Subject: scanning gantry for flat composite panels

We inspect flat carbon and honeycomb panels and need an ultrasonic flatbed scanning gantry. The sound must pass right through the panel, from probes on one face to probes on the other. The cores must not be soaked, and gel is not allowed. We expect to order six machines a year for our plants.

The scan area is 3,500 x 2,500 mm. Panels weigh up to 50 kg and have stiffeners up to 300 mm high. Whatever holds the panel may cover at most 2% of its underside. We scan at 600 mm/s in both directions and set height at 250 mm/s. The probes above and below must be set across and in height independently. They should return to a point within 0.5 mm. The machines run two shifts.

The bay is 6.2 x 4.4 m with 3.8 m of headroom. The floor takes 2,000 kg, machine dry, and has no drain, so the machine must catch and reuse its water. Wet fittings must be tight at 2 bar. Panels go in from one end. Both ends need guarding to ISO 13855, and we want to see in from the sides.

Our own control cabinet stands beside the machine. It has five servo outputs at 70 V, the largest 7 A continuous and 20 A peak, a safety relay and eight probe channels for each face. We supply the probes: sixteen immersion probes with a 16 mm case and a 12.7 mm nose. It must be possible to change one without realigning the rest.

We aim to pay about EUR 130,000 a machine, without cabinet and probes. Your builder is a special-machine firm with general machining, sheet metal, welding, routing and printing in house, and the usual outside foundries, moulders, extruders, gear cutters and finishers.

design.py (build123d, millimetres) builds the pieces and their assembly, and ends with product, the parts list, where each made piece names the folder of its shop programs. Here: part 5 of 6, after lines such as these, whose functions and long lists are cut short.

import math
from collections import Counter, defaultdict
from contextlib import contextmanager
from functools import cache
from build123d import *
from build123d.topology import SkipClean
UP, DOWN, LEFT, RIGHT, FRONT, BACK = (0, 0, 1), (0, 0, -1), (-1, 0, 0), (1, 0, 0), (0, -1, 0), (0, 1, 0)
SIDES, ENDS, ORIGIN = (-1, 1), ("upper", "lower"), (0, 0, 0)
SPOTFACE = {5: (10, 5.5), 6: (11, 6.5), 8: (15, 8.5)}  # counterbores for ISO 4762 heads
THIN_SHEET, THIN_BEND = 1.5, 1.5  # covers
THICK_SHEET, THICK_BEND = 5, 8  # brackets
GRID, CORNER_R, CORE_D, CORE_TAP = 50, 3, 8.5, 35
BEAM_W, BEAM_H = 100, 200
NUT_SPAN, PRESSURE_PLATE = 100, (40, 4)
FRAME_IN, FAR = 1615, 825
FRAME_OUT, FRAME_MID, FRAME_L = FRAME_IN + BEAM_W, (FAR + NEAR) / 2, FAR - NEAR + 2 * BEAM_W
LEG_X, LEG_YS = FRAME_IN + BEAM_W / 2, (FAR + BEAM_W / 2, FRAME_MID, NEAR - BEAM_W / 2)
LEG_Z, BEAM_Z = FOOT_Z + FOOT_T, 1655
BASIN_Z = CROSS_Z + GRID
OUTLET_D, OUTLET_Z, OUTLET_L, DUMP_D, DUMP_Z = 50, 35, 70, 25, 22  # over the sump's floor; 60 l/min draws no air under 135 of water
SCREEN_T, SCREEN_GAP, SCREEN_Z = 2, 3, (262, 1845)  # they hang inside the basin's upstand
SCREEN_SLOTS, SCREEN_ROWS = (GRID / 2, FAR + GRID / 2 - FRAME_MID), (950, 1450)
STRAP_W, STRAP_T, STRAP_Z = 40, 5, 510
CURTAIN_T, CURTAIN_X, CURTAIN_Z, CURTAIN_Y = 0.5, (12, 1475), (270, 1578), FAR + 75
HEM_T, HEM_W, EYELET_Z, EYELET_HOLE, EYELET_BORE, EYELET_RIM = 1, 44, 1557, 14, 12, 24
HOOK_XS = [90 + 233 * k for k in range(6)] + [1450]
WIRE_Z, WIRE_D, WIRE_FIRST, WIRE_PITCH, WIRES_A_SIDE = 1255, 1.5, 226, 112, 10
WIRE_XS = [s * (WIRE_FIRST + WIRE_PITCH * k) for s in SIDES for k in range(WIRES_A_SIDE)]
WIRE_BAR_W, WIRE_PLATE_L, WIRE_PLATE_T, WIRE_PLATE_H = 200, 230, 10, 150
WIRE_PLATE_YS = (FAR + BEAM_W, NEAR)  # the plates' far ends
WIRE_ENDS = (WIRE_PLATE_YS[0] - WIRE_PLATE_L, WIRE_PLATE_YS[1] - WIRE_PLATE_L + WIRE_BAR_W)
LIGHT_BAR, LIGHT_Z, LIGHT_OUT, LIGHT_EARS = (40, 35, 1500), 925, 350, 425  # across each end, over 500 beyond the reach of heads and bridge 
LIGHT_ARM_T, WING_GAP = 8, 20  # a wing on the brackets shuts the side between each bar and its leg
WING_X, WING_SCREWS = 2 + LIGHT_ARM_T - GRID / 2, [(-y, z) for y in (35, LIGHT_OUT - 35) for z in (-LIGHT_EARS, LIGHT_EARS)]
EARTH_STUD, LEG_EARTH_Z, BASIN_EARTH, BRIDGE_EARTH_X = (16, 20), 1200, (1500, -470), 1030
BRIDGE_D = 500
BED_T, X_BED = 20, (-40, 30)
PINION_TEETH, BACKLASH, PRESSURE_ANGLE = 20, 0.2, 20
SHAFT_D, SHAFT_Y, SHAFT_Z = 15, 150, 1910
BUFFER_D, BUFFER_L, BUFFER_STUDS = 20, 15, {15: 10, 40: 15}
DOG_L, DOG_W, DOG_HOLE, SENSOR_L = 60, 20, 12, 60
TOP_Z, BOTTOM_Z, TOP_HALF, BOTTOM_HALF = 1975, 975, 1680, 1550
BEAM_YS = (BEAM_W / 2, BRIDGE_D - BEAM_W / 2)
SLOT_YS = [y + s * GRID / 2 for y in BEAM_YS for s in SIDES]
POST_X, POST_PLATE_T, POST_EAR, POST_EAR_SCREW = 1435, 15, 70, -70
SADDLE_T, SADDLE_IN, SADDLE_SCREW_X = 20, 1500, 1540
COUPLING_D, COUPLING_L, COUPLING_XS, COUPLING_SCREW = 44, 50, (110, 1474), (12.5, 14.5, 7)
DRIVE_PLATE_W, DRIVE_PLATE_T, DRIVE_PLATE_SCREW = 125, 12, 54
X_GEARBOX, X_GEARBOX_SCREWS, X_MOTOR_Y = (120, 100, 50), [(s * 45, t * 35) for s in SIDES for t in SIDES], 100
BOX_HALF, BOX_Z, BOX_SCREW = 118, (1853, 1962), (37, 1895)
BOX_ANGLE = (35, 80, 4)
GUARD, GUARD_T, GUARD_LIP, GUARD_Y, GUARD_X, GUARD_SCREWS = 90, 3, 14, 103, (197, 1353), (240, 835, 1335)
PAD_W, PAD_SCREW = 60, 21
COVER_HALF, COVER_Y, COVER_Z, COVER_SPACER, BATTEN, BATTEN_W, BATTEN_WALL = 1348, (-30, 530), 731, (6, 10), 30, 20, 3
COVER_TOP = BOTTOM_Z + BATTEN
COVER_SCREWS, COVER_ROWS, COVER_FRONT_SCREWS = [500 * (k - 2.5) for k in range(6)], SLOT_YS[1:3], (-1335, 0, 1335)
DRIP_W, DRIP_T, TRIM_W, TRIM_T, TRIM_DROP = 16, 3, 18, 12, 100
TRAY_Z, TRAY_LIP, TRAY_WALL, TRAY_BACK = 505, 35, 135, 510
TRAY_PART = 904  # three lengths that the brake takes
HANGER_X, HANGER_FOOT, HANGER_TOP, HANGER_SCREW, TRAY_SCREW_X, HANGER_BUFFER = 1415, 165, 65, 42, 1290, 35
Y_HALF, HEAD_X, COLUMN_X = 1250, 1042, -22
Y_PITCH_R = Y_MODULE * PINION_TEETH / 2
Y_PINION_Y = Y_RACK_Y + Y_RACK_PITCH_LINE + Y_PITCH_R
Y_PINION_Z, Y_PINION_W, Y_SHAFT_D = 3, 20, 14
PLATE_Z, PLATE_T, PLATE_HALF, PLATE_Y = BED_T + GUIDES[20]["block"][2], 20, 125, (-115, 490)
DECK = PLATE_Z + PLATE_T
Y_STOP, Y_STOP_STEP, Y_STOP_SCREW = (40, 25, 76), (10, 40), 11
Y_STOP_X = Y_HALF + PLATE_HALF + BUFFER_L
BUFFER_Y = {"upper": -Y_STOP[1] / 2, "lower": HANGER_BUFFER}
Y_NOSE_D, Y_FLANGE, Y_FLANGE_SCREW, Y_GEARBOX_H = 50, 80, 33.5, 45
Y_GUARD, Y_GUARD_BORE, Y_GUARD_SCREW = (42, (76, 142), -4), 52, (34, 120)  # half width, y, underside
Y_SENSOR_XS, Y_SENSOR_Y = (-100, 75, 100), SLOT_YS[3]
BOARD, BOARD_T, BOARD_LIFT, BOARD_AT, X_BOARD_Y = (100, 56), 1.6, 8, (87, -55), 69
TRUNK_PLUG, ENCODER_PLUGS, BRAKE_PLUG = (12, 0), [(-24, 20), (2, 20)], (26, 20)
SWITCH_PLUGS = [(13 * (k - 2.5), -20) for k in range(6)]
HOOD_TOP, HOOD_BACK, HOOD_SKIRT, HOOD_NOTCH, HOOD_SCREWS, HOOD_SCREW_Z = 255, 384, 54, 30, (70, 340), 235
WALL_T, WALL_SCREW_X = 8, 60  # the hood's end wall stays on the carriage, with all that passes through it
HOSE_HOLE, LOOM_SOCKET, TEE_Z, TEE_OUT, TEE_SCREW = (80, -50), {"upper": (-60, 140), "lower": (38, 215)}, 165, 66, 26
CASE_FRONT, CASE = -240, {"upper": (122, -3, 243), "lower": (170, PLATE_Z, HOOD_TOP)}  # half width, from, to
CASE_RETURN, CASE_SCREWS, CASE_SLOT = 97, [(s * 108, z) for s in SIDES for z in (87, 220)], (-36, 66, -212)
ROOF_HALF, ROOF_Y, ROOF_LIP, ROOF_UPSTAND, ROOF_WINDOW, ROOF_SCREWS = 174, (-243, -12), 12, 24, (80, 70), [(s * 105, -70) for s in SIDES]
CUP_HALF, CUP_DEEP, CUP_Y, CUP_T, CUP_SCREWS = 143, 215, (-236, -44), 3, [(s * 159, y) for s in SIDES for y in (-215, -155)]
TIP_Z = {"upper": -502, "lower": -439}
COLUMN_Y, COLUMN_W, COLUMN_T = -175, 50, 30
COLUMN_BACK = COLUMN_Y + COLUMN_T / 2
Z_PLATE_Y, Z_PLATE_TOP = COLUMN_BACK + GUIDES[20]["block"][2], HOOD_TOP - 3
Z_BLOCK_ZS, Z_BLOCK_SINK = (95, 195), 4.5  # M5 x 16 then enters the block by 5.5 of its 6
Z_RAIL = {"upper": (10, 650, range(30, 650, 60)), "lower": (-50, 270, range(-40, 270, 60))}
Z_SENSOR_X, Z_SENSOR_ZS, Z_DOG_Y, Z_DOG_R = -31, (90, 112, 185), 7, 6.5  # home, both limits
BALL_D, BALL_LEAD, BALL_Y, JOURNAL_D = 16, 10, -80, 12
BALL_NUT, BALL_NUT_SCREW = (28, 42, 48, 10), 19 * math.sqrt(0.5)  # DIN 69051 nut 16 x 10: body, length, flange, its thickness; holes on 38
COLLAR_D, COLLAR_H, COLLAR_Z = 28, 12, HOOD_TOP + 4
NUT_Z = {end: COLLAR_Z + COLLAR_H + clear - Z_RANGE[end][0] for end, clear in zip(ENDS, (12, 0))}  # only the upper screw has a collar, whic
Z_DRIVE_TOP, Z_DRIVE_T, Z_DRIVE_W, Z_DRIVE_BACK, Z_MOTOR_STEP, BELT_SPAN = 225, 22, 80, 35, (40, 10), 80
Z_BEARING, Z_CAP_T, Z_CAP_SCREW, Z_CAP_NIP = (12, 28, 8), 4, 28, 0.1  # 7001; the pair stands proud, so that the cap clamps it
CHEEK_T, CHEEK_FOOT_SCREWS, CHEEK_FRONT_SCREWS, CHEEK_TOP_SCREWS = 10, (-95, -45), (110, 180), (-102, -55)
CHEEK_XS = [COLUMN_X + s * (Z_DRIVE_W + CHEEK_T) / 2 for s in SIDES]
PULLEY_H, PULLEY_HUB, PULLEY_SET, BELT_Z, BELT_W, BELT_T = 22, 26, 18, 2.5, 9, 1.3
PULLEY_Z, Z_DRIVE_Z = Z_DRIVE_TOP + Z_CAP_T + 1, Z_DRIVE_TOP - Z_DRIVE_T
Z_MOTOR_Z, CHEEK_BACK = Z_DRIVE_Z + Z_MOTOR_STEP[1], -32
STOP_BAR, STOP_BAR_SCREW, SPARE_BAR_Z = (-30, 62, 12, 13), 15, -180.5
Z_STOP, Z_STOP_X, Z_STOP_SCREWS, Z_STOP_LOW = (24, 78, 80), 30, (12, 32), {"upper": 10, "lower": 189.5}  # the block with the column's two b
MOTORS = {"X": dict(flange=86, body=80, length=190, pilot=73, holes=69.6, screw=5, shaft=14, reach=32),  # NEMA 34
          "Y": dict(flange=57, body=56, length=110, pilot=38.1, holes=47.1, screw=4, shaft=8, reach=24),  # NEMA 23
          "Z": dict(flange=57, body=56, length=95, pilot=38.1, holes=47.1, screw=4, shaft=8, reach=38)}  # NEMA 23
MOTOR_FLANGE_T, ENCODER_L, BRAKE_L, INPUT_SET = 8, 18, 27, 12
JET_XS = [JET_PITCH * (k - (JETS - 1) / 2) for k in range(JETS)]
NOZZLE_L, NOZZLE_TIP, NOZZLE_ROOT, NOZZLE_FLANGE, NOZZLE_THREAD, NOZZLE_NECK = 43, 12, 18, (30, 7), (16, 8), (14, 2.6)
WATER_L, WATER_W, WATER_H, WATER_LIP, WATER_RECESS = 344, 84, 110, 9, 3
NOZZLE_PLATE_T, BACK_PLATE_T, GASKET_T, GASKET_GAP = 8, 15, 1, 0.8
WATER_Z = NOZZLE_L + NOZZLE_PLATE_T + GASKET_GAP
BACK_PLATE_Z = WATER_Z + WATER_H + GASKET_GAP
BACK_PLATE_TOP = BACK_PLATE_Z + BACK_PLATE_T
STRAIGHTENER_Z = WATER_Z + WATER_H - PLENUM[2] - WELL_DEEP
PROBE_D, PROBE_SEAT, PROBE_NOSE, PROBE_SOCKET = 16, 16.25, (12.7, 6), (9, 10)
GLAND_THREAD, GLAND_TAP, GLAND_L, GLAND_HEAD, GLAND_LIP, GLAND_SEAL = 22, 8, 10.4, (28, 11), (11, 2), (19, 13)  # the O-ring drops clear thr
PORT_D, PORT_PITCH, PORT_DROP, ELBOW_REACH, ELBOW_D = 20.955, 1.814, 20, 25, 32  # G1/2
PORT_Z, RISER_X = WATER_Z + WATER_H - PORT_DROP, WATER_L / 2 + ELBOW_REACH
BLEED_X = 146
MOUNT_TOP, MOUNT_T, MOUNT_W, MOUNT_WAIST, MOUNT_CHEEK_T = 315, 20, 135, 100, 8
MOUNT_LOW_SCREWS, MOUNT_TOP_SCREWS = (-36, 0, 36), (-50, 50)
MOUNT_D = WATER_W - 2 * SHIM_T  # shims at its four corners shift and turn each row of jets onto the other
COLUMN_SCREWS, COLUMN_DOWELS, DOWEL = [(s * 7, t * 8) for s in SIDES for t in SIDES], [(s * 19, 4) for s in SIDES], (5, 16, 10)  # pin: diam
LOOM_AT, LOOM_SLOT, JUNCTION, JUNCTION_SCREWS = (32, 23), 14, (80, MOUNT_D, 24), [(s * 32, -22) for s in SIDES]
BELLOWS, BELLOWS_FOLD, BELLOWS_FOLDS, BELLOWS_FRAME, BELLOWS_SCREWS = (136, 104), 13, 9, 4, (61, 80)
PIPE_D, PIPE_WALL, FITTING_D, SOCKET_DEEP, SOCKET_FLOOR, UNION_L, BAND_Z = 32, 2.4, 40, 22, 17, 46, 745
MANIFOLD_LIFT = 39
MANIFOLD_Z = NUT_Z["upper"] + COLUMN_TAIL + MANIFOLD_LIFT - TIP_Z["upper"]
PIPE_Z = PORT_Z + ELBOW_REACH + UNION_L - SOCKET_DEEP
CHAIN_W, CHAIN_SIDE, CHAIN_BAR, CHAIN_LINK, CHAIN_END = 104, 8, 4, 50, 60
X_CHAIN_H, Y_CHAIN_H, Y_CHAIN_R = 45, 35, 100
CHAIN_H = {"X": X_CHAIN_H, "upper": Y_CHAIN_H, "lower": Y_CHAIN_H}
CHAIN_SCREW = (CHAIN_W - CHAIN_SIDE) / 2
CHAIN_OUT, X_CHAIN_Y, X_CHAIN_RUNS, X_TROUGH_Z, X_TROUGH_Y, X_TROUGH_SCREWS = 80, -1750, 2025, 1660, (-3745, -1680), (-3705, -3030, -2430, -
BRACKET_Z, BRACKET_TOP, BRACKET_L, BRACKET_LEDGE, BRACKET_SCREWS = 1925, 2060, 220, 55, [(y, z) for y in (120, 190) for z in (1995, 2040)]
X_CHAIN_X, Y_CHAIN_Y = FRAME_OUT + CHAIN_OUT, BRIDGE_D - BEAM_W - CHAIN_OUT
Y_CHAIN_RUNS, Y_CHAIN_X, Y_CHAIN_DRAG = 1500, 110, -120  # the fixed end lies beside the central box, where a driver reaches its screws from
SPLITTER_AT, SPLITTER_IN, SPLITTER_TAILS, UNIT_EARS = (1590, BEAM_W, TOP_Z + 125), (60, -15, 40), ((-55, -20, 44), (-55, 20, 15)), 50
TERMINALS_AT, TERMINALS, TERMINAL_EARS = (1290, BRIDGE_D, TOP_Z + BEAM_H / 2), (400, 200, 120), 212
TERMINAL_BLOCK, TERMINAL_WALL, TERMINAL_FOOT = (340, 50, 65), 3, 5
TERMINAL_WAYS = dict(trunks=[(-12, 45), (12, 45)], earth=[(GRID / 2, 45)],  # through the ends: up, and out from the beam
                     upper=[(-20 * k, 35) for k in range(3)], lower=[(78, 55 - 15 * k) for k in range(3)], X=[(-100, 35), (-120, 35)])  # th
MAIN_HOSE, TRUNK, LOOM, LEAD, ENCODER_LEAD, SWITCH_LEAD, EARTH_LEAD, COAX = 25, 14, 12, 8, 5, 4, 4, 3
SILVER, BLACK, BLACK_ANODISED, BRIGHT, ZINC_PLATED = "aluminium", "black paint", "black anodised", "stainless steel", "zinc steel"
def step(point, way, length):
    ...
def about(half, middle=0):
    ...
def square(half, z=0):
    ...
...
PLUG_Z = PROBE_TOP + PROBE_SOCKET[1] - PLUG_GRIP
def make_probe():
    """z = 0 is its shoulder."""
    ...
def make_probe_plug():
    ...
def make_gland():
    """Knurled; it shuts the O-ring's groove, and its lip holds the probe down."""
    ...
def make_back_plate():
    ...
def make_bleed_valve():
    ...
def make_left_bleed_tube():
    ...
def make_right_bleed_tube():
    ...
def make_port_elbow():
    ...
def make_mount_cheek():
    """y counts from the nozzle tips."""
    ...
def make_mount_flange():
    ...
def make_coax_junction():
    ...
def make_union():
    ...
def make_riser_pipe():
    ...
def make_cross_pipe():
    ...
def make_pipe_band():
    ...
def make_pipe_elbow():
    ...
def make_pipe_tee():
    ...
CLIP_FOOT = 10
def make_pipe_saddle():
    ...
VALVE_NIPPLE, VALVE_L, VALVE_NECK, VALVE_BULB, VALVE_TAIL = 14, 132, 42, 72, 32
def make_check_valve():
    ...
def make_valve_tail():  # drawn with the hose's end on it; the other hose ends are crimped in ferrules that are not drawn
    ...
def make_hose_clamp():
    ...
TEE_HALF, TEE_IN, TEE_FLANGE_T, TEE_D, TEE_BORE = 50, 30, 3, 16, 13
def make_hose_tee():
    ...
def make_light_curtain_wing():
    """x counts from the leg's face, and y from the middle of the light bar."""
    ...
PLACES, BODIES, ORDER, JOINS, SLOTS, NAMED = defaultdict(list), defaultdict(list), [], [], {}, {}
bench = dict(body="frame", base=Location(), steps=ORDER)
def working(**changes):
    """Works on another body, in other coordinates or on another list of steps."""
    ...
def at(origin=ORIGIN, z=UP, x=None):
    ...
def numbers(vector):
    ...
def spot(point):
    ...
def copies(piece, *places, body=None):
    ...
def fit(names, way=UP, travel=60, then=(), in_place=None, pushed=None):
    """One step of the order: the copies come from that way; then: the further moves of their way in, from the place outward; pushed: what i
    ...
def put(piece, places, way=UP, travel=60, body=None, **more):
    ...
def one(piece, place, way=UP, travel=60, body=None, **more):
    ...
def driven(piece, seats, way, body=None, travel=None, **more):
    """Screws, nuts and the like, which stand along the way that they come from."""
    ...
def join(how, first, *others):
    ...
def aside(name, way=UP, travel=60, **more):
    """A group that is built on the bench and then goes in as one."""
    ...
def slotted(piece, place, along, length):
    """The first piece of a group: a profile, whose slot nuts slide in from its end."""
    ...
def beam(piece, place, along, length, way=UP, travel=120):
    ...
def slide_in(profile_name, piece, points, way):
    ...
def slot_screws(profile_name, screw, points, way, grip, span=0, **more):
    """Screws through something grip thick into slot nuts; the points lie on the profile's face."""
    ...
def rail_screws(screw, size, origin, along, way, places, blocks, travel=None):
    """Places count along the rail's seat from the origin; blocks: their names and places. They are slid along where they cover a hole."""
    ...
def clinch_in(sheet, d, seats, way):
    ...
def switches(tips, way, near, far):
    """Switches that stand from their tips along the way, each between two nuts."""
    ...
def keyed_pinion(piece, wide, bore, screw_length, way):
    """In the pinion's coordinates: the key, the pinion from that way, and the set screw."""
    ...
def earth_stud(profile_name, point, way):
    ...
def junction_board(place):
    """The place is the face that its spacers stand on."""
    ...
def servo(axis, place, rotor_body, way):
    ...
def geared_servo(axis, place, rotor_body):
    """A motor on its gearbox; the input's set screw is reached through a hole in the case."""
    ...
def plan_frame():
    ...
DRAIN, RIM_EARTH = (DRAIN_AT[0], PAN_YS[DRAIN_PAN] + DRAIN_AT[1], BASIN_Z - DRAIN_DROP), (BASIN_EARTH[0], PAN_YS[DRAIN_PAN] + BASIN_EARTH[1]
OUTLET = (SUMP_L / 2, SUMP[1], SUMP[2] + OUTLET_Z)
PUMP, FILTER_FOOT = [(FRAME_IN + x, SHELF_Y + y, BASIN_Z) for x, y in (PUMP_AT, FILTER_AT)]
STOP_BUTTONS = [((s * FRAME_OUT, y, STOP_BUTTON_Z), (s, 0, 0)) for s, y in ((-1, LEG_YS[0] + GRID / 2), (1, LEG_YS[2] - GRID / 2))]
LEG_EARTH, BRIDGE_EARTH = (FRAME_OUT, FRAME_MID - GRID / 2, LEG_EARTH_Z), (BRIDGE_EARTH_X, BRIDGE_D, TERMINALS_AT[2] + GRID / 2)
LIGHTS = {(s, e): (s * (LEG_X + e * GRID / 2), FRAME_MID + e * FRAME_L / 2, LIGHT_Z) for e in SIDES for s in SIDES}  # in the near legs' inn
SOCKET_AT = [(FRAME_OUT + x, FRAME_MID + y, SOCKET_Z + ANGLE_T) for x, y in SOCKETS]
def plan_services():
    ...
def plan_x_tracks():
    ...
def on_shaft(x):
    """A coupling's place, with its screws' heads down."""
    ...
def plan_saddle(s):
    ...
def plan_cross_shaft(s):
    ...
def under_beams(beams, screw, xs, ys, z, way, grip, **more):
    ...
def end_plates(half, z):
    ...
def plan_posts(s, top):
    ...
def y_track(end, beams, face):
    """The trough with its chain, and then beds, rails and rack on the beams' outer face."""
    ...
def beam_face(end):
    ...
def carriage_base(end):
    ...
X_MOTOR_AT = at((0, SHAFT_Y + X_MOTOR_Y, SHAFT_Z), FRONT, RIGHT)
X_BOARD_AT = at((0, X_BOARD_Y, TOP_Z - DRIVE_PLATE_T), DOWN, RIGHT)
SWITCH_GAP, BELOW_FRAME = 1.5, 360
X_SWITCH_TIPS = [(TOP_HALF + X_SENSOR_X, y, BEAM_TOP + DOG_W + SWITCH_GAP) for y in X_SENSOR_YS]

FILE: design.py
def plan_bridge():
    for s in SIDES:
        plan_saddle(s)
    top = NAMED["upper", "beams"] = [beam(make_top_beam, Pos(0, y, TOP_Z + BEAM_H / 2), RIGHT, 2 * TOP_HALF) for y in BEAM_YS]
    under_beams(top, cap(8, 30), about(SADDLE_SCREW_X), SLOT_YS, TOP_Z, DOWN, SADDLE_T)
    end_plates(TOP_HALF, TOP_Z + BEAM_H / 2)
    for s in SIDES:
        plan_posts(s, top)
        plan_cross_shaft(s)
    bottom = NAMED["lower", "beams"] = [beam(make_bottom_beam, Pos(0, y, BOTTOM_Z - BEAM_H / 2), RIGHT, 2 * BOTTOM_HALF, DOWN) for y in BEAM_YS]
    under_beams(bottom, cap(8, 25), about(POST_X + POST_EAR_SCREW), SLOT_YS, BOTTOM_Z, UP, POST_PLATE_T)
    end_plates(BOTTOM_HALF, BOTTOM_Z - BEAM_H / 2)

    with aside("chain bracket", BACK, 80):
        one(make_chain_bracket, Pos(TOP_HALF, 0, BRACKET_Z))
        near = BRACKET_Z - X_SWITCH_TIPS[0][2]
        switches(X_SWITCH_TIPS, UP, near, near + THICK_SHEET)
    driven(cap(6, 16), [(TOP_HALF + THICK_SHEET, y, z) for y, z in BRACKET_SCREWS], RIGHT)
    driven(cap(5, 16), [(x, CHAIN_END / 2, BRACKET_Z) for x in about(CHAIN_SCREW, X_CHAIN_X)], DOWN)
    one(make_flow_splitter, at(SPLITTER_AT, BACK, RIGHT), UP, 130)
    slot_screws(top[0], button(5, 16), [step(SPLITTER_AT, UP, z) for z in about(UNIT_EARS)], BACK, 4)
    fit([copies(piece, at(TERMINALS_AT, BACK, LEFT))[0] for piece in (make_terminal_box, make_terminal_block)], BACK)
    slot_screws(top[1], button(5, 16), [step(step(TERMINALS_AT, RIGHT, x), UP, z) for x, z in TERMINAL_SCREWS], BACK, 4)
    y_track("upper", top, beam_face("upper"))
    y_track("lower", bottom, beam_face("lower"))
    earth_stud(top[1], BRIDGE_EARTH, BACK)
    plan_x_drive(top)
    for s, piece in zip(SIDES, (make_mirrored_y_stop, make_y_stop)):
        x = s * (Y_STOP_X + Y_STOP[0] / 2)
        one(piece, Pos(x, 0, TOP_Z + BEAM_H), FRONT)
        driven(cap(6, 30), [(u, SPOTFACE[6][1] - Y_STOP[1], TOP_Z + BEAM_H + BED_T / 2) for u in about(Y_STOP_SCREW, x)], FRONT)
        NAMED["upper", s, "buffer"] = driven(buffer(BUFFER_L), [(s * Y_STOP_X, BUFFER_Y["upper"], TOP_Z + BEAM_H + PLATE_MID)], (-s, 0, 0))[0]


def plan_x_drive(top):
    under, centre = TOP_Z - DRIVE_PLATE_T, (0, SHAFT_Y, SHAFT_Z)
    with aside("X drive", DOWN, BELOW_FRAME):
        case, output, hub = fit(copies(make_x_gearbox, Pos(*centre)) + copies(make_x_gearbox_output, at(centre, RIGHT), body="X shaft") + copies(make_x_gearbox_input, X_MOTOR_AT, body="X rotor"))
        NAMED["X motor"], NAMED["X gears"] = geared_servo("X", X_MOTOR_AT, "X rotor")[:2], [hub, output]
        one(make_gearbox_plate, Pos(0, 0, TOP_Z))
        driven(cap(6, 25), [(x, SHAFT_Y + y, TOP_Z) for x, y in X_GEARBOX_SCREWS], UP)
        junction_board(X_BOARD_AT)
    for y, along, way in ((THIN_SHEET, LEFT, FRONT), (BRIDGE_D - THIN_SHEET, RIGHT, BACK)):
        one(make_box_angle, at((0, y, under), DOWN, along), way)
    under_beams(top, cap(8, 25), about(DRIVE_PLATE_SCREW), PLATE_SCREW_YS, TOP_Z, DOWN, DRIVE_PLATE_T + BOX_ANGLE[2], travel=BELOW_FRAME)
    for s in SIDES:
        with working(body="X shaft", base=on_shaft(s * COUPLING_XS[0])):
            for piece, way in ((make_coupling_shell, FRONT), (make_coupling_cap, BACK)):
                join("clamp", one(piece, Location(), way, 15, then=[(80, 0, 0)]), output, NAMED[s, "stub"])
            driven(cap(5, 20), SPLIT_SEATS, BACK, travel=BELOW_FRAME)
    one(make_central_box, Pos(0, 0, BOX_Z[0]), DOWN, BELOW_FRAME)
    for y, way in ((0, FRONT), (BRIDGE_D, BACK)):
        driven(button(4, 8, BLACK), [(x, y, BOX_SCREW[1]) for x in about(BOX_SCREW[0])], way)
    pads = [s * x for s in SIDES for x in GUARD_SCREWS[:2]]
    put(make_guard_pad, [Pos(x, 0, TOP_Z) for x in pads], DOWN, 20)
    under_beams(top, button(5, 25), [x for pad in pads for x in about(PAD_SCREW, pad)], SLOT_YS[1:2], TOP_Z, DOWN, POST_PLATE_T)
    for s, piece in zip(SIDES, (make_left_guard, make_right_guard)):
        z = TOP_Z - POST_PLATE_T
        one(piece, Pos(0, GUARD_Y, z), DOWN, 12, then=[(0, -110, 0)])
        driven(button(5, 16), [(s * x, GUARD_SCREW_Y, z - GUARD_T) for x in GUARD_SCREWS], DOWN)


def plan_splash_guards():
    bottom, under = NAMED["lower", "beams"], BOTTOM_Z - BEAM_H
    put(make_batten, [Pos(0, y, BOTTOM_Z + BATTEN / 2) for y in COVER_ROWS])
    with aside("cover", UP, 320):
        top = one(make_cover_top, Pos(0, 0, COVER_TOP))
        front = one(make_cover_front, at((0, COVER_Y[0], COVER_TOP), FRONT, RIGHT), FRONT)
        join("weld", top, front, one(make_cover_back, at((0, COVER_Y[1], COVER_TOP), BACK, LEFT), BACK))
        join("weld", front, one(make_drip_lip, Pos(0, COVER_Y[0] - DRIP_T / 2, COVER_Z + DRIP_W / 2), FRONT))
        for s in SIDES:
            join("glue", one(make_edge_trim, at((s * COVER_HALF, sum(COVER_Y) / 2, COVER_TOP), UP, (s, 0, 0)), (s, 0, 0), 20), top)
    under_beams(bottom, button(5, 40), COVER_SCREWS, COVER_ROWS, BOTTOM_Z, UP, BATTEN + THIN_SHEET)
    seats = [(x, 0, under - BED_T / 2) for x in COVER_FRONT_SCREWS]
    put(make_cover_spacer, [at(p, FRONT) for p in seats], DOWN, 60)
    driven(button(5, 40), [step(p, BACK, COVER_Y[0]) for p in seats], FRONT)
    for s in SIDES:
        put(make_hanger, [at((s * HANGER_X, y, under), UP, (s, 0, 0)) for y in BEAM_YS], DOWN)
        under_beams(bottom, cap(8, 16), [s * (HANGER_X + HANGER_SCREW)], SLOT_YS, under, DOWN, THICK_SHEET)
        seat = (s * HANGER_X, BUFFER_Y["lower"], under - PLATE_MID)
        NAMED["lower", s, "buffer"] = driven(buffer(HANGER_X - Y_HALF - PLATE_HALF), [seat], (-s, 0, 0), travel=20)[0]
        driven(locking_nut(6), [step(seat, (s, 0, 0), THICK_SHEET)], (s, 0, 0))
    with aside("tray", DOWN, 160):
        middle = one(make_middle_tray, Pos(0, 0, TRAY_Z))
        for s, piece in zip(SIDES, (make_left_tray, make_right_tray)):
            part = one(piece, Pos(s * TRAY_PART, 0, TRAY_Z), (s, 0, 0))
            join("weld", middle, part)
            clinch_in(part, 5, [(s * TRAY_SCREW_X, y, TRAY_Z - THIN_SHEET) for y in SLOT_YS], DOWN)
    driven(button(5, 10), [(s * TRAY_SCREW_X, y, TRAY_Z + THICK_SHEET) for s in SIDES for y in SLOT_YS], UP)


Y_MOTOR_AT = at((0, Y_PINION_Y, DECK + Y_GEARBOX_H), DOWN, RIGHT)
Z_MOTOR_AT = Pos(COLUMN_X, BALL_Y + BELT_SPAN, Z_MOTOR_Z)
CARRIAGE_BOARD_AT = at((*BOARD_AT, DECK), UP, BACK)
Y_SWITCH_TIPS = [(x, Y_SENSOR_Y, DOG_W + SWITCH_GAP) for x in Y_SENSOR_XS]
Z_SWITCH_TIPS = [(COLUMN_X + Z_SENSOR_X, COLUMN_Y + Z_DOG_Y + Z_DOG_R + SWITCH_GAP, z) for z in Z_SENSOR_ZS]

def plan_carriage(end):
    pinion_body = f"{end} pinion"
    along = carriage_base(end).position.X * carriage_base(end).x_axis.direction.X
    mesh = Pos(0, Y_PINION_Y, 0) * Rot(0, 0, -90 - math.degrees(along / Y_PITCH_R) % (360 / PINION_TEETH))
    with aside("carriage", UP, 80):
        NAMED[end, "plate"] = one(make_carriage_plate, Location())
        case, output, hub = fit(copies(make_y_gearbox, Pos(0, Y_PINION_Y, DECK)) + copies(make_y_gearbox_output, mesh * Pos(0, 0, DECK), body=pinion_body)
                                + copies(make_y_gearbox_input, Y_MOTOR_AT, body=f"{end} Y rotor"), UP, 80)
        driven(cap(5, 20), [(x, Y_PINION_Y + y, z) for x, y, z in square(Y_FLANGE_SCREW, DECK + 10)], UP)
        with working(base=bench["base"] * mesh * Pos(0, 0, Y_PINION_Z), body=pinion_body):
            NAMED[end, "pinion"] = keyed_pinion(make_y_pinion, Y_PINION_W, Y_SHAFT_D, 6, DOWN)
        one(make_y_pinion_guard, Location(), DOWN)
        driven(cap(5, 60), [(x, Y_GUARD_SCREW[1], Y_GUARD[2] + SPOTFACE[5][1]) for x in about(Y_GUARD_SCREW[0])], DOWN)
        NAMED[end, "Y motor"], NAMED[end, "Y gears"] = geared_servo("Y", Y_MOTOR_AT, f"{end} Y rotor")[:2], [hub, output]
        switches(Y_SWITCH_TIPS, UP, PLATE_Z - Y_SWITCH_TIPS[0][2], DECK - Y_SWITCH_TIPS[0][2])
        put(make_cheek, [Pos(x, 0, 0) for x in CHEEK_XS])
        driven(flat(6, 35), [(x, y, PLATE_Z) for x in CHEEK_XS for y in CHEEK_FOOT_SCREWS], DOWN)
        one({"upper": make_upper_end_wall, "lower": make_lower_end_wall}[end], Location())
        driven(cap(4, 30), [(x, WALL_Y, PLATE_Z) for x in about(WALL_SCREW_X)], DOWN)
    driven(cap(5, 20), [(x, y, DECK - SPOTFACE[5][1]) for x, y in Y_BLOCK_SCREWS], UP, travel=210)
    driven(cap(5, 25 if end == "lower" else 30), [(x, y, DECK) for x, y in CHAIN_SCREWS[end]], UP)
    plan_z_drive(end)
    plan_column(end)


def plan_z_drive(end):
    screw_body, rotor_body, column_body, m = f"{end} screw", f"{end} Z rotor", f"{end} column", MOTORS["Z"]
    with aside("Z drive", FRONT, 200), working(base=bench["base"] * Pos(COLUMN_X, BALL_Y, 0)):
        plate = one(make_drive_plate, Pos(0, 0, Z_DRIVE_TOP))
        inners = []
        for z in (LOCK_NUT_Z, LOCK_NUT_Z + Z_BEARING[2]):
            inner, outer = fit(copies(make_screw_bearing_inner, Pos(0, 0, z), body=screw_body) + copies(make_screw_bearing_outer, Pos(0, 0, z)), UP, 25)
            join("press", plate, outer)
            inners.append(inner)
        one(make_bearing_cap, Pos(0, 0, Z_SHOULDER), UP, 10)
        driven(button(4, 12), [(x, 0, Z_SHOULDER + Z_CAP_T) for x in about(Z_CAP_SCREW)], UP)
        with aside("ball screw", UP, 45):
            screw, nut = fit(copies({"upper": make_upper_ball_screw, "lower": make_lower_ball_screw}[end], Location(), body=screw_body) + copies(make_ball_nut, Pos(0, 0, NUT_Z[end]), body=column_body))
            one(make_nut_arm, Pos(0, 0, NUT_Z[end] + BALL_NUT[3]), UP, SCREW_TOP[end] - NUT_Z[end], column_body)
            driven(cap(5, 25), square(BALL_NUT_SCREW, NUT_Z[end]), DOWN, column_body)
            if end == "upper":
                one(make_stop_collar, Pos(0, 0, COLLAR_Z), DOWN, COLLAR_Z - JOURNAL_END + 20, screw_body)
                driven(grub(6, 6), [(BALL_D / 2 + 6, 0, COLLAR_Z + COLLAR_H / 2)], RIGHT, screw_body)
            wheel = one(make_screw_pulley, Pos(0, 0, PULLEY_Z), DOWN, 65, screw_body)
            driven(grub(4, 6), [(BALL_D / 2 - FLAT_DEEP + 6, 0, PULLEY_Z + PULLEY_SET)], RIGHT, screw_body)
        join("press", screw, *inners)
        one(make_lock_nut, Pos(0, 0, LOCK_NUT_Z), DOWN, 25, screw_body)
        motor = servo("Z", Pos(0, BELT_SPAN, Z_MOTOR_Z), rotor_body, DOWN)
        corners = [(x, BELT_SPAN + y, z) for x, y, z in square(m["holes"] / 2, Z_DRIVE_TOP)]
        driven(make_washer, corners, UP)
        driven(cap(4, 20), [step(p, UP, WASHER_T) for p in corners], UP)
        driver = one(make_motor_pulley, Pos(0, BELT_SPAN, PULLEY_Z), UP, 30, rotor_body)
        driven(grub(4, 10), [(m["shaft"] / 2 - FLAT_DEEP + 10, BELT_SPAN, PULLEY_Z + PULLEY_SET)], RIGHT, rotor_body)
        belt = one(make_belt, Pos(0, 0, PULLEY_Z + BELT_Z), in_place="wound")  # it goes on with the motor's pulley, and the motor is then drawn back
    for s, x in zip(SIDES, CHEEK_XS):
        driven(cap(5, 20), [(x + s * CHEEK_T / 2, y, CHEEK_SCREW_Z) for y in CHEEK_TOP_SCREWS], (s, 0, 0))
    NAMED[end, "Z"] = dict(screw=screw, nut=nut, motor=motor[:2], pulleys=[driver, wheel], belt=belt)


def plan_column(end):
    column_body, front = f"{end} column", COLUMN_Y - COLUMN_T / 2
    with aside("column", FRONT, 60):
        with working(body=column_body):
            bar = one({"upper": make_upper_column, "lower": make_lower_column}[end], Pos(COLUMN_X, COLUMN_Y, 0))
            join("press", bar, *put(make_dowel_pin, [at((COLUMN_X + x, COLUMN_Y + y, COLUMN_Z[end][0] + DOWEL[2]), DOWN) for x, y in COLUMN_DOWELS], DOWN, 20))
            rail = copies({"upper": make_upper_z_rail, "lower": make_lower_z_rail}[end], at((COLUMN_X, COLUMN_BACK, 0), BACK, UP))
            _, *blocks = fit(rail + copies(make_guide_block, *[at((COLUMN_X, COLUMN_BACK, z), BACK, UP) for z in Z_BLOCK_ZS], body=f"{end} carriage"), BACK)
            rail_screws(cap(5, 20), 20, (COLUMN_X, COLUMN_BACK, 0), UP, BACK, Z_RAIL[end][2], dict(zip(blocks, Z_BLOCK_ZS)))
            driven(cap(8, 10, ZINC_PLATED), [(COLUMN_X - COLUMN_W / 2, COLUMN_Y + Z_DOG_Y, z) for z in Z_DOGS[end]], LEFT)
        with aside("Z plate", BACK, 100):
            one(make_z_plate, Location())
            switches(Z_SWITCH_TIPS, BACK, Z_PLATE_Y - Z_SWITCH_TIPS[0][1], Z_PLATE_BACK - Z_SWITCH_TIPS[0][1])
            low, high = Z_STOP_LOW[end], Z_STOP_LOW[end] + Z_STOP[2]
            one(make_z_stop, {"upper": at((Z_STOP_X, Z_PLATE_Y, high), DOWN, LEFT), "lower": Pos(Z_STOP_X, Z_PLATE_Y, low)}[end], FRONT)
            driven(cap(6, 25), [(Z_STOP_X, Z_PLATE_BACK - SPOTFACE[6][1], z) for z in Z_STOP_HOLES[end]], BACK)
            NAMED[end, "Z buffers"] = [driven(buffer(BUFFER_L), [(Z_STOP_X, Z_BUFFER_Y, z)], way)[0] for z, way in ((high, UP), (low, DOWN))]
        driven(cap(5, 16), [(x, Z_PLATE_BACK - Z_BLOCK_SINK, z) for x, z in Z_BLOCK_SCREWS], BACK)
    driven(cap(6, 30), [(x, Z_PLATE_Y, z) for x, z in Z_PLATE_FRONT_SCREWS], FRONT)
    for z, length in [(ARM_Z[end], 55)] + [(z, 20) for z in TAPPED_BAR_ZS[end]]:
        NAMED[end, "bar", z] = one(make_stop_bar, Pos(COLUMN_X, front, z) * Rot(0, 180 * (z == SPARE_BAR_Z), 0), FRONT, 20, column_body)
        driven(cap(6, length), [(x, front - STOP_BAR[2], z) for x in about(STOP_BAR_SCREW, COLUMN_X)], FRONT, column_body)
    if end == "upper":
        one(make_conduit_clamp, Pos(*CONDUIT_CLAMP_AT), RIGHT, 20, column_body)
        driven(cap(6, 16), [step(CONDUIT_CLAMP_AT, RIGHT, CONDUIT_BAND_T)], RIGHT, column_body)


def plan_covers(end):
    half, low, high = CASE[end]
    with aside("case", FRONT, 130):
        case = one({"upper": make_upper_case, "lower": make_lower_case}[end], Location())
        clinch_in(case, 4, [(x, Z_PLATE_Y - THIN_SHEET, z) for x, z in CASE_SCREWS], FRONT)
        if end == "lower":
            clinch_in(case, 4, [(x, y, low + THIN_SHEET) for x, y in BELLOWS_FEET], UP)
            clinch_in(case, 4, [(x, y, high - THIN_SHEET) for x, y in CUP_SCREWS], DOWN)
    driven(cap(4, 20), [(x, Z_PLATE_BACK, z) for x, z in CASE_SCREWS], BACK, then=[(0, 0, 200)])
    junction_board(CARRIAGE_BOARD_AT)
    driven(make_loom_socket, [(LOOM_SOCKET[end][0], HOOD_BACK, LOOM_SOCKET[end][1])], BACK, travel=30)
    if end == "upper":
        with aside("hood", BACK, 100, then=[(0, 0, 210)]):
            cover = one(make_upper_hood, Location())
            join("snap", one(make_hose_grommet, Pos(*HOSE_HOLE, HOOD_TOP), UP, 10), cover)
    else:
        one(make_hose_tee, at((0, HOOD_BACK, TEE_Z), BACK, RIGHT), BACK, 40)
        driven(button(4, 10), [(0, HOOD_BACK + TEE_FLANGE_T, z) for z in about(TEE_SCREW, TEE_Z)], BACK)
        for s, piece in zip(SIDES, (make_lower_hood, make_lower_hood_door)):
            one(piece, Location(), (s, 0, 0), PLATE_HALF + 10)
    for s in SIDES:
        driven(button(4, 10), [(s * (PLATE_HALF + THIN_SHEET), y, z) for y, z in HOOD_HOLES], (s, 0, 0))
    if end == "lower":
        one(make_roof, Location(), DOWN, 200)
        driven(button(4, 10), [(x, y, ROOF_Z) for x, y in ROOF_SCREWS], DOWN)
        with aside("cup", FRONT, 220):
            cup = one(make_cup, Pos(0, 0, high))
            join("glue", cup, one(make_cup_panel, at((0, CUP_Y[0], high + (CUP_DEEP + 1) / 2), BACK, RIGHT), FRONT))
        driven(button(4, 10), [(x, y, high + CUP_T) for x, y in CUP_SCREWS], UP)
        folds = copies(make_bellows, at((COLUMN_X, COLUMN_Y, ROOF_Z), DOWN, RIGHT))
        NAMED["bellows"] = fit(folds + copies(make_bellows_cuff, Pos(COLUMN_X, COLUMN_Y, COLUMN_Z[end][0]), body="lower column"), DOWN, 180)[0]
        driven(button(4, 12), [(x, y, ROOF_Z - BELLOWS_FRAME) for x, y in BELLOWS_FEET], DOWN)


def head_base(end):
    return carriage_base(end) * Pos(COLUMN_X, COLUMN_Y, TIP_Z[end])


def plan_head(end):
    neck = MOUNT_TOP - MOUNT_T
    one(make_mount_flange, Pos(0, 0, neck), DOWN)
    driven(cap(6, 30), [(x, y, neck + SPOTFACE[6][1]) for x, y in COLUMN_SCREWS], DOWN)
    if end == "lower":
        driven(cap(4, 25), [(x, 0, neck) for x in about(BELLOWS_SCREWS[0])], DOWN)
    one(make_coax_junction, Pos(0, 0, neck), DOWN)
    driven(cap(4, 35), [(x, y, neck - JUNCTION[2]) for x, y in JUNCTION_SCREWS], DOWN)
    with aside("water box", DOWN, BELOW_FRAME if end == "upper" else 80):
        one(make_water_box, Pos(0, 0, WATER_Z))
        one(make_gasket, Pos(0, 0, WATER_Z - GASKET_GAP / 2), DOWN, 10)
        NAMED[end, "tool"] = one(make_nozzle_plate, Pos(0, 0, NOZZLE_L), DOWN, 20)
        driven(button(5, 20, BLACK), water_screws(NOZZLE_L), DOWN)
        for x in JET_XS:
            with aside("nozzle", DOWN, 20):
                one(make_nozzle, Pos(x, 0, 0))
                one(o_ring(NOZZLE_NECK[0], 2), Pos(x, 0, NOZZLE_L + NOZZLE_NECK[1] / 2), UP, 15)
        put(make_straightener, [Pos(*p) for p in along_jets(STRAIGHTENER_Z)], UP, 80)
        one(make_gasket, Pos(0, 0, BACK_PLATE_Z - GASKET_GAP / 2), UP, 10)
        one(make_back_plate, Pos(0, 0, BACK_PLATE_Z), UP, 20)
        driven(button(5, 30, BLACK), water_screws(BACK_PLATE_TOP), UP)
        put(make_probe, [Pos(*p) for p in along_jets(PROBE_Z)], UP, 110)
        put(o_ring(PROBE_D, 2), [Pos(*p) for p in along_jets(BACK_PLATE_TOP - (GLAND_L + GLAND_SEAL[1]) / 2)], UP, 50)
        put(make_gland, [Pos(*p) for p in along_jets(BACK_PLATE_TOP)], UP, 50)
        put(make_probe_plug, [Pos(*p) for p in along_jets(PLUG_Z)], UP, 15)
        valves = driven(make_bleed_valve, [(x, 0, BACK_PLATE_TOP) for x in about(BLEED_X)], UP)
        for s in SIDES:
            one(make_port_elbow, at((s * RISER_X, 0, PORT_Z), UP, (s, 0, 0)), (s, 0, 0), 25)
            one(make_mount_cheek, at((0, s * WATER_W / 2, 0), (0, s, 0), (-s, 0, 0)), (0, s, 0), 20)
            driven(button(5, 16), [(x, s * (WATER_W / 2 + MOUNT_CHEEK_T), BACK_PLATE_Z + BACK_PLATE_T / 2) for x in MOUNT_LOW_SCREWS], (0, s, 0))
        ports = [(x, 0, PORT_Z + ELBOW_REACH) for x in about(RISER_X)]
        if end == "upper":
            unions = driven(make_union, ports, UP)
            for valve, piece in zip(valves, (make_left_bleed_tube, make_right_bleed_tube)):
                join("press", valve, one(piece, Location(), UP, 15, then=[(0, 80, 0)]))  # the port's collet holds it
        else:
            for p in ports:
                tail = fit(copies(make_check_valve, Pos(*p)) + copies(make_valve_tail, Pos(*step(p, UP, VALVE_L))), UP, 20)[1]
                join("clamp", one(make_hose_clamp, Pos(*step(p, UP, VALVE_L + 18)), UP, 40), tail)
    for s in SIDES:
        for e, x in zip(SIDES, MOUNT_TOP_SCREWS):
            one(shims(5, 10), at((x, s * MOUNT_D / 2, neck + MOUNT_T / 2), (0, s, 0)), (e, 0, 0), 30)
        driven(button(5, 20, BLACK), [(x, s * (WATER_W / 2 + MOUNT_CHEEK_T), neck + MOUNT_T / 2) for x in MOUNT_TOP_SCREWS], (0, s, 0))
    if end == "upper":
        plan_manifold(unions)


def plan_manifold(unions):
    top = MANIFOLD_Z - MANIFOLD_LIFT
    put(make_pipe_saddle, [Pos(x, 0, top) for x in about(CLIP_X)])
    driven(cap(5, 20), [(x, 0, top + CLIP_FOOT) for x in about(CLIP_X)], UP)
    with aside("manifold", UP, 50):
        tee = one(make_pipe_tee, Pos(0, 0, MANIFOLD_Z))
        for s, union in zip(SIDES, unions):
            cross = one(make_cross_pipe, at((s * SOCKET_FLOOR, 0, MANIFOLD_Z), (s, 0, 0)), (s, 0, 0), 30)
            elbow = one(make_pipe_elbow, at((s * RISER_X, 0, MANIFOLD_Z), DOWN, (s, 0, 0)), (s, 0, 0), 30)
            riser = one(make_riser_pipe, Pos(s * RISER_X, 0, PIPE_Z), DOWN, 30)
            join("glue", cross, tee, elbow)
            join("glue", riser, elbow, union)
            join("glue", one(make_pipe_band, Pos(s * RISER_X, 0, BAND_Z), DOWN, BAND_Z - PIPE_Z + 20), riser)


def plan_bed():
    legs, eyes = NAMED["legs"], []
    for e, y, face, leg_y in zip((1, -1), WIRE_PLATE_YS, WIRE_ENDS, LEG_YS[::2]):
        inward = (0, -e, 0)
        with aside("wire bar", (0, e, 0), WIRE_PLATE_L + 10):
            bar = slotted(make_wire_bar, Pos(0, y + WIRE_BAR_Y, WIRE_Z), RIGHT, 2 * FRAME_IN)
            slide_in(bar, make_wire_nut_bar, [(0, face, WIRE_Z)], inward)
            eyes.append(put(make_eye_bolt, [at((x, face, WIRE_Z), inward, RIGHT) for x in WIRE_XS], inward, 20))
            for s in SIDES:
                one(make_wire_bar_plate, at((s * FRAME_IN, y, WIRE_Z), (0, 0, s), (s, 0, 0)), (s, 0, 0), 20)
                driven(flat(10, 30), [(s * FRAME_IN, y + v, WIRE_Z) for v in WIRE_BAR_SCREWS], (s, 0, 0))
        for s in SIDES:
            slot_screws(legs[s, leg_y], cap(8, 20), [(s * FRAME_IN, y + v, WIRE_Z) for v in WIRE_PLATE_SLOTS], (-s, 0, 0), WIRE_PLATE_T, NUT_SPAN)
    NAMED["wires"] = put(make_support_wire, [Pos(x, sum(WIRE_ENDS) / 2, WIRE_Z) for x in WIRE_XS], in_place="threaded")
    for wire, *ends in zip(NAMED["wires"], *eyes):
        join("linked", wire, *ends)


def plan_light_curtains():
    """The two shine opposite ways, so that neither receiver sees the other's sender."""
    for (s, e), seat in LIGHTS.items():
        out = (0, e, 0)
        one(make_light_sender if s == e else make_light_receiver, at(seat, (0, 0, -e * s), (s, 0, 0)), out)
        slot_screws(NAMED["legs"][s, LEG_YS[1 - e]], cap(8, 20), [step(seat, UP, z) for z in about(LIGHT_EARS)], out, LIGHT_ARM_T)
        with working(base=at(step(seat, (s, 0, 0), WING_X), (s, 0, 0), (0, -e, 0))):
            one(make_light_curtain_wing, Location(), UP, 20)
            driven(button(5, 10), [(y, z, THIN_SHEET) for y, z in WING_SCREWS], UP)

def plan_screen(s, e, piece):
    """On side s, from the middle leg toward end e; its parts come down inside the frame, and go out under the end beam."""
    inward, clear, grip = (-s, 0, 0), [(0, -e * BEAM_W, 0)], SCREEN_GAP + SCREEN_T

    def on_frame(places):
        return [(s * FRAME_IN, FRAME_MID + e * y, z) for y, z in places]

    driven(make_screen_spacer, on_frame(SCREEN_TOP_SCREWS + SCREEN_LEG_SCREWS), inward, travel=30, then=clear)
    one(piece, at((s * (FRAME_IN - SCREEN_GAP - SCREEN_T / 2), FRAME_MID, 0), (e, 0, 0), (0, e, 0)), inward, 40, then=clear)
    slot_screws(NAMED[s, "side"], button(8, 16), on_frame(SCREEN_TOP_SCREWS), inward, grip)
    one(make_screen_strap, at((s * (FRAME_IN - grip - STRAP_T / 2), FRAME_MID, STRAP_Z), (e, 0, 0), (0, e, 0)), inward, 20)
    for leg_y, y in zip((FRAME_MID, LEG_YS[1 - e]), SCREEN_SLOTS):
        slot_screws(NAMED["legs"][s, leg_y], button(8, 16), on_frame([(y, z) for z in SCREEN_ROWS]), inward, grip, travel=30, then=clear)
        slot_screws(NAMED["legs"][s, leg_y], button(8, 20), on_frame([(y, STRAP_Z)]), inward, grip + STRAP_T)


def plan_screens():
    for s in SIDES:
        for e, piece in ((1, make_side_screen), (-1, make_near_screen)):
            plan_screen(s, e, piece)


def plan_curtains():
    hem_y, grip = CURTAIN_Y - CURTAIN_T / 2, (CURTAIN_T + HEM_T) / 2
    edges = (CURTAIN_X[0] + HEM_W / 2, CURTAIN_X[1] - HEM_W / 2)
    for s, piece in zip(SIDES, (make_clear_curtain, make_blue_curtain)):
        xs, flip = [s * x for x in HOOK_XS], ((0, -s, 0), (s, 0, 0))
        slide_in(NAMED[1, "end"], slot_nut(5), [(x, CURTAIN_Y, BEAM_Z) for x in xs], DOWN)
        hooks = put(make_curtain_hook, [Pos(x, CURTAIN_Y, BEAM_Z) for x in xs], DOWN, 120)
        with aside("curtain", in_place="opened"):  # it is the hooks' gates that open
            sheet = one(piece, at((s * CURTAIN_X[0], CURTAIN_Y + HEM_T / 2, CURTAIN_Z[1]), *flip))
            join("sew", sheet, one(make_top_webbing, at((s * CURTAIN_X[0], hem_y, CURTAIN_Z[1]), *flip), FRONT, 10))
            join("sew", sheet, *put(make_edge_webbing, [at((s * x, hem_y, CURTAIN_Z[1] - HEM_W), *flip) for x in edges[s > 0:]], FRONT, 10))
            eyelets = driven(make_eyelet, [(x, CURTAIN_Y, EYELET_Z) for x in xs], FRONT)
            rings = driven(make_eyelet_ring, [(x, CURTAIN_Y + grip, EYELET_Z) for x in xs], BACK)
        for eyelet, washer, hook in zip(eyelets, rings, hooks):
            join("crimp", washer, eyelet)
            join("linked", eyelet, hook)


def plan():
    plan_frame()
    plan_screens()
    plan_services()
    plan_x_tracks()
    with working(body="bridge"):
        plan_bridge()
    for end in ENDS:
        with working(body=f"{end} carriage", base=carriage_base(end)):
            plan_carriage(end)
            plan_covers(end)
        with working(body=f"{end} column", base=head_base(end)):
            plan_head(end)
    with working(body="bridge"):
        plan_splash_guards()
    plan_bed()
    plan_light_curtains()
    plan_curtains()


plan()


# ---------------------------------------------------------------- cables and hoses

CABLES = []
YELLOW, GREY, DARK, GREEN = "#d8d21c plastic", "grey plastic", "black rubber", "#7fb21c plastic"
X_LANES = dict(hose=-30, upper=-10, lower=3, power=18, signal=34)
Y_LANES = dict(hose=-31, loom=-11, Y=3, Z=15, signal=27)
BESIDE_HOOD = 17  # the lower hoses and conduit pass between the hood and the tray's hangers
HOSE_FLARE = 22  # the lower hoses turn out round the roof's edge this far under their tails' lowest place


def route(*points, body=None, radius=None):
    """Corners of a cable's way."""
    return [(body or bench["body"], Vector(spot(p)), radius) for p in points]


def cable(d, finish, corners):
    """Straight from corner to corner, and round each with a little over three diameters."""
    ways = [(b[1] - a[1]).normalized() for a, b in zip(corners, corners[1:])]
    through = []
    for (body, point, radius), before, after in zip(corners, [ways[0], *ways], [*ways, ways[-1]]):
        reach = (radius or 3.2 * d) * math.tan(math.acos(min(before.dot(after), 1)) / 2)
        for p, way in ((point - before * reach, before), (point + after * reach, after)):
            if not through or (p - Vector(through[-1][1])).length > 0.5:
                through.append([body, numbers(p), numbers(way)])
    CABLES.append({"d": d, "finish": finish, "through": through})


def chain_levels(which):
    return CHAINS[which][0] + CHAIN_H[which] / 2, CHAINS[which][1] - CHAIN_H[which] / 2


def through_chain(which, lane):
    (low, high), (lower, upper) = chain_levels(which), CHAINS[which][2:]
    start, bodies = (X_CHAIN_Y, ("frame", "bridge")) if which == "X" else (Y_CHAIN_X, ("bridge", f"{which} carriage"))
    radius = (high - low) / 2

    def point(along, z):
        return (X_CHAIN_X + lane, start + along, z) if which == "X" else (start + along, Y_CHAIN_Y + lane, z)

    with working(base=Location()):
        return (route(point(CHAIN_END, low), body=bodies[0]) + route(point(-lower - radius, low), point(-lower - radius, high), body=bodies[0], radius=radius)
                + route(point(upper - lower, high), body=bodies[1]))


def plug(board, place, rise=24):
    """The last corner and the end of a lead on a junction board."""
    with working(base=bench["base"] * board):
        return route((*place, BOARD_LIFT + BOARD_T + rise), (*place, BOARD_LIFT + BOARD_T))


def outlet(motor_at, axis, part, reach):
    """The start and the first corner of a motor's lead."""
    m = MOTORS[axis]
    tail = {"power": -22, "brake": BRAKE_L / 2, "encoder": BRAKE_L * (axis != "Y") + ENCODER_L / 2}[part]
    x, z = m["body"] / 2 + (12 if part == "power" else 6), -m["length"] - tail
    with working(base=bench["base"] * motor_at):
        return route((x, 0, z), (x + reach, 0, z))


def from_socket(k, rise):
    return route(step(SOCKET_AT[k], UP, 36), step(SOCKET_AT[k], UP, 36 + rise))


def over_x_chain(start, lane, rise_y, top):
    """From the frame through the X chain, and up beside the top beam's end."""
    (low, high), x = chain_levels("X"), X_CHAIN_X + X_LANES[lane]
    return start + route((x, start[-1][1].Y, low)) + through_chain("X", X_LANES[lane]) + route((x, rise_y, high), (x, rise_y, top), body="bridge")


def into_y_chain(end, lane, x):
    return route((x, Y_CHAIN_Y + Y_LANES[lane], chain_levels(end)[0]), body="bridge") + through_chain(end, Y_LANES[lane])


def down_the_post(x, y, z):
    return route((x, y, z), (x, y, BOTTOM_Z - 90), body="bridge")


def onto_carriage(end, lane, x, top):
    """From the chain's end through the carriage plate's window."""
    y = Y_CHAIN_Y + Y_LANES[lane]
    if end == "upper":
        return route((x, y, PLATE_Z - Y_CHAIN_H / 2), (x, y, top))
    z, front = PLATE_Z - MAST_H - THICK_SHEET - Y_CHAIN_H / 2, 200 if lane == "hose" else 235
    return route((-x, y, z), (-x, front, z + 95), (-x, front, top))


def frame_wiring():
    (px, py, pz), (fx, fy, fz), side, under = PUMP, FILTER_FOOT, FRAME_OUT + 21, BEAM_Z + 40
    cable(32, DARK, route(step(OUTLET, RIGHT, OUTLET_L), step(OUTLET, RIGHT, 200), (OUTLET[0] + 200, -300, OUTLET[2]), (px, -300, OUTLET[2]), (px, -520, pz + 90), (px, py + 205, pz + 90)))
    cable(MAIN_HOSE, DARK, route((px, py + 132, pz + 210), (px, py + 132, fz + 310), (fx, fy + 105, fz + 310)))
    cable(9, DARK, from_socket(0, 70) + route((1900, FRAME_MID - 115, 1210), (1900, FRAME_MID - 115, 950), (1900, py - 20, pz + 240), (px, py - 20, pz + 240), (px, py - 20, pz + 185)))
    cable(6, GREY, from_socket(3, 40) + route((1880, SOCKET_AT[3][1], 1180), (1880, fy, fz + 371), (fx + 70, fy, fz + 371)))
    (far, _), (near, _) = STOP_BUTTONS
    back, rise = FAR + BEAM_W + 45, route((side, SOCKET_AT[3][1], under - 150), (side, SOCKET_AT[3][1], under))
    cable(6, GREY, from_socket(3, 60) + rise + route((side, back, under), (-side, back, under), (-side, back, far[2]), (-side, far[1] + 45, far[2])))
    cable(6, GREY, from_socket(3, 80) + rise + route((side, near[1] - 11, under), (side, near[1] - 11, near[2] + 38)))
    top = LIGHT_Z + LIGHT_BAR[2] / 2
    for (s, e), (slot, face, _) in LIGHTS.items():
        x, y, across = slot + s * (2 - (GRID + LIGHT_BAR[0]) / 2), face + e * LIGHT_OUT, face + e * 21
        beside = x - e * 60
        cable(6, GREY, from_socket(3, 125 + 15 * e + 10 * s) + rise
              + route((side, across, under), (beside, across, under), (beside, y, under), (beside, y, top + 80), (x, y, top + 80), (x, y, top)))


def earth_wiring():
    """From the inlet's earth pin to the frame's stud, and on to the basin; from the power trunk's earth core to the bridge."""
    (d, high), (sx, sy, _), (bx, by, bz) = EARTH_STUD, SOCKET_AT[0], step(RIM_EARTH, DOWN, EARTH_STUD[1] / 2)
    (x, y, z), low, down, beside = step(LEG_EARTH, RIGHT, high / 2), BASIN_Z - 10, FRAME_OUT - GRID / 2, FRAME_MID + 115
    cable(EARTH_LEAD, GREEN, from_socket(0, 0)[:1] + route((sx, sy, z), (x, sy, z), (x, y - d / 2, z)))
    cable(EARTH_LEAD, GREEN, route((x, y + d / 2, z), (x, beside, z), (down, beside, z - 35), (down, beside, low), (bx + 45, beside, low), (bx + 45, by, low), (bx + 45, by, bz), (bx + d / 2, by, bz)))
    (x, y, z), out = BRIDGE_EARTH, TERMINAL_WAYS["earth"][0][1]
    cable(EARTH_LEAD, GREEN, route((TERMINALS_AT[0] - TERMINAL_BLOCK[0] / 2, y + out, z), (x, y + out, z), (x, y + high, z), body="bridge"))


def bridge_wiring():
    """Gives the ways to both carriages, up to the ends of their chains."""
    with working(base=at(SPLITTER_AT, BACK, RIGHT)):
        inlet, upper_tail, lower_tail = [spot(p) for p in (SPLITTER_IN, *SPLITTER_TAILS)]
    (box_x, rear, box_z), window_x = TERMINALS_AT, TOP_HALF + 45
    valve = route(step(FILTER_FOOT, UP, 430), step(FILTER_FOOT, UP, 900))
    cable(MAIN_HOSE, DARK, over_x_chain(valve, "hose", inlet[1], inlet[2]) + route(inlet, body="bridge"))
    for k, lane, (up, out) in zip((4, 5), ("power", "signal"), TERMINAL_WAYS["trunks"]):
        y, z = rear + out, box_z + up
        cable(TRUNK, YELLOW, over_x_chain(from_socket(k, 200), lane, 110, z) + route((X_CHAIN_X + X_LANES[lane], y, z), (box_x + TERMINAL_BLOCK[0] / 2, y, z), body="bridge"))
    looms = {end: over_x_chain(from_socket(k, 200), end, 105, 2020) + route((window_x, y, z), body="bridge") for end, k, y, z in (("upper", 1, 205, 2110), ("lower", 2, 185, 2135))}
    with working(body="bridge"):
        ways = {("upper", "hose"): route(upper_tail, step(upper_tail, LEFT, 160)) + into_y_chain("upper", "hose", 1150),
                ("lower", "hose"): route(lower_tail) + down_the_post(POST_X - 20, *lower_tail[1:]) + into_y_chain("lower", "hose", 1260),
                ("upper", "loom"): looms["upper"] + route((1380, 205, 2110)) + into_y_chain("upper", "loom", 1190),
                ("lower", "loom"): looms["lower"] + down_the_post(POST_X + 30, 185, 2135) + into_y_chain("lower", "loom", 1320)}
        floor, clear, leave = CHAINS["upper"][0] + LEAD / 2, Y_CHAIN_Y - 90, Y_CHAIN_X + CHAIN_END + 20

        def from_terminals(way, front, drop=40):
            """Down through the box's floor, and forward under the rear beam."""
            x, y = box_x + way[0], rear + way[1]
            return route((x, y, box_z - TERMINAL_BLOCK[1] / 2), (x, y, TOP_Z - drop), (x, front, TOP_Z - drop))

        def to_middle(y, x, front, start=1350):
            """Along the trough, and off its edge ahead of the chain's fixed end."""
            return route((start, y, floor), (leave + 70, y, floor), (leave, front, floor), (x, front, floor))

        def along_trough(way, y, x, front):
            return from_terminals(way, clear) + route((box_x + way[0], clear, floor)) + to_middle(y, x, front, box_x + way[0])

        for k, lane in enumerate(("Y", "Z", "signal")):
            upper, lower, drop = TERMINAL_WAYS["upper"][k], TERMINAL_WAYS["lower"][k], 64 - 12 * k
            ways["upper", lane] = from_terminals(upper, clear) + route((box_x + upper[0], clear, chain_levels("upper")[0])) + into_y_chain("upper", lane, box_x + upper[0] - 120)
            ways["lower", lane] = from_terminals(lower, 186, drop) + down_the_post(POST_X - 10 + 12 * k, 186, TOP_Z - drop) + into_y_chain("lower", lane, 1330)

        power, signal = TERMINAL_WAYS["X"]
        cable(LEAD, GREY, along_trough(power, 388, 95, 225) + route((95, 225, SHAFT_Z)) + outlet(X_MOTOR_AT, "X", "power", 43)[::-1])
        cable(LEAD, GREY, along_trough(signal, 378, 82, 240) + route((82, 200, 1946), (82, X_BOARD_Y, 1940)) + plug(X_BOARD_AT, TRUNK_PLUG, 42))
        cable(SWITCH_LEAD, GREY, outlet(X_MOTOR_AT, "X", "brake", 34) + route((80, 400, 1866), (80, 40, 1866)) + plug(X_BOARD_AT, BRAKE_PLUG, 60))
        cable(ENCODER_LEAD, GREY, outlet(X_MOTOR_AT, "X", "encoder", 26) + route((72, 400, 1872), (72, 60, 1872)) + plug(X_BOARD_AT, ENCODER_PLUGS[1], 70))
        for k, tip in enumerate(X_SWITCH_TIPS):
            y = 232 + 6 * k
            cable(SWITCH_LEAD, DARK, route(step(tip, UP, SENSOR_L), step(tip, UP, SENSOR_L + 60), (tip[0], y, 2090), (1400, y, 2090)) + to_middle(y + 36, 70, 205 - 6 * k)
                  + route((70, 205 - 6 * k, 1950 - 5 * k), (70, 82, 1945 - 5 * k)) + plug(X_BOARD_AT, SWITCH_PLUGS[k], 30))
    return ways
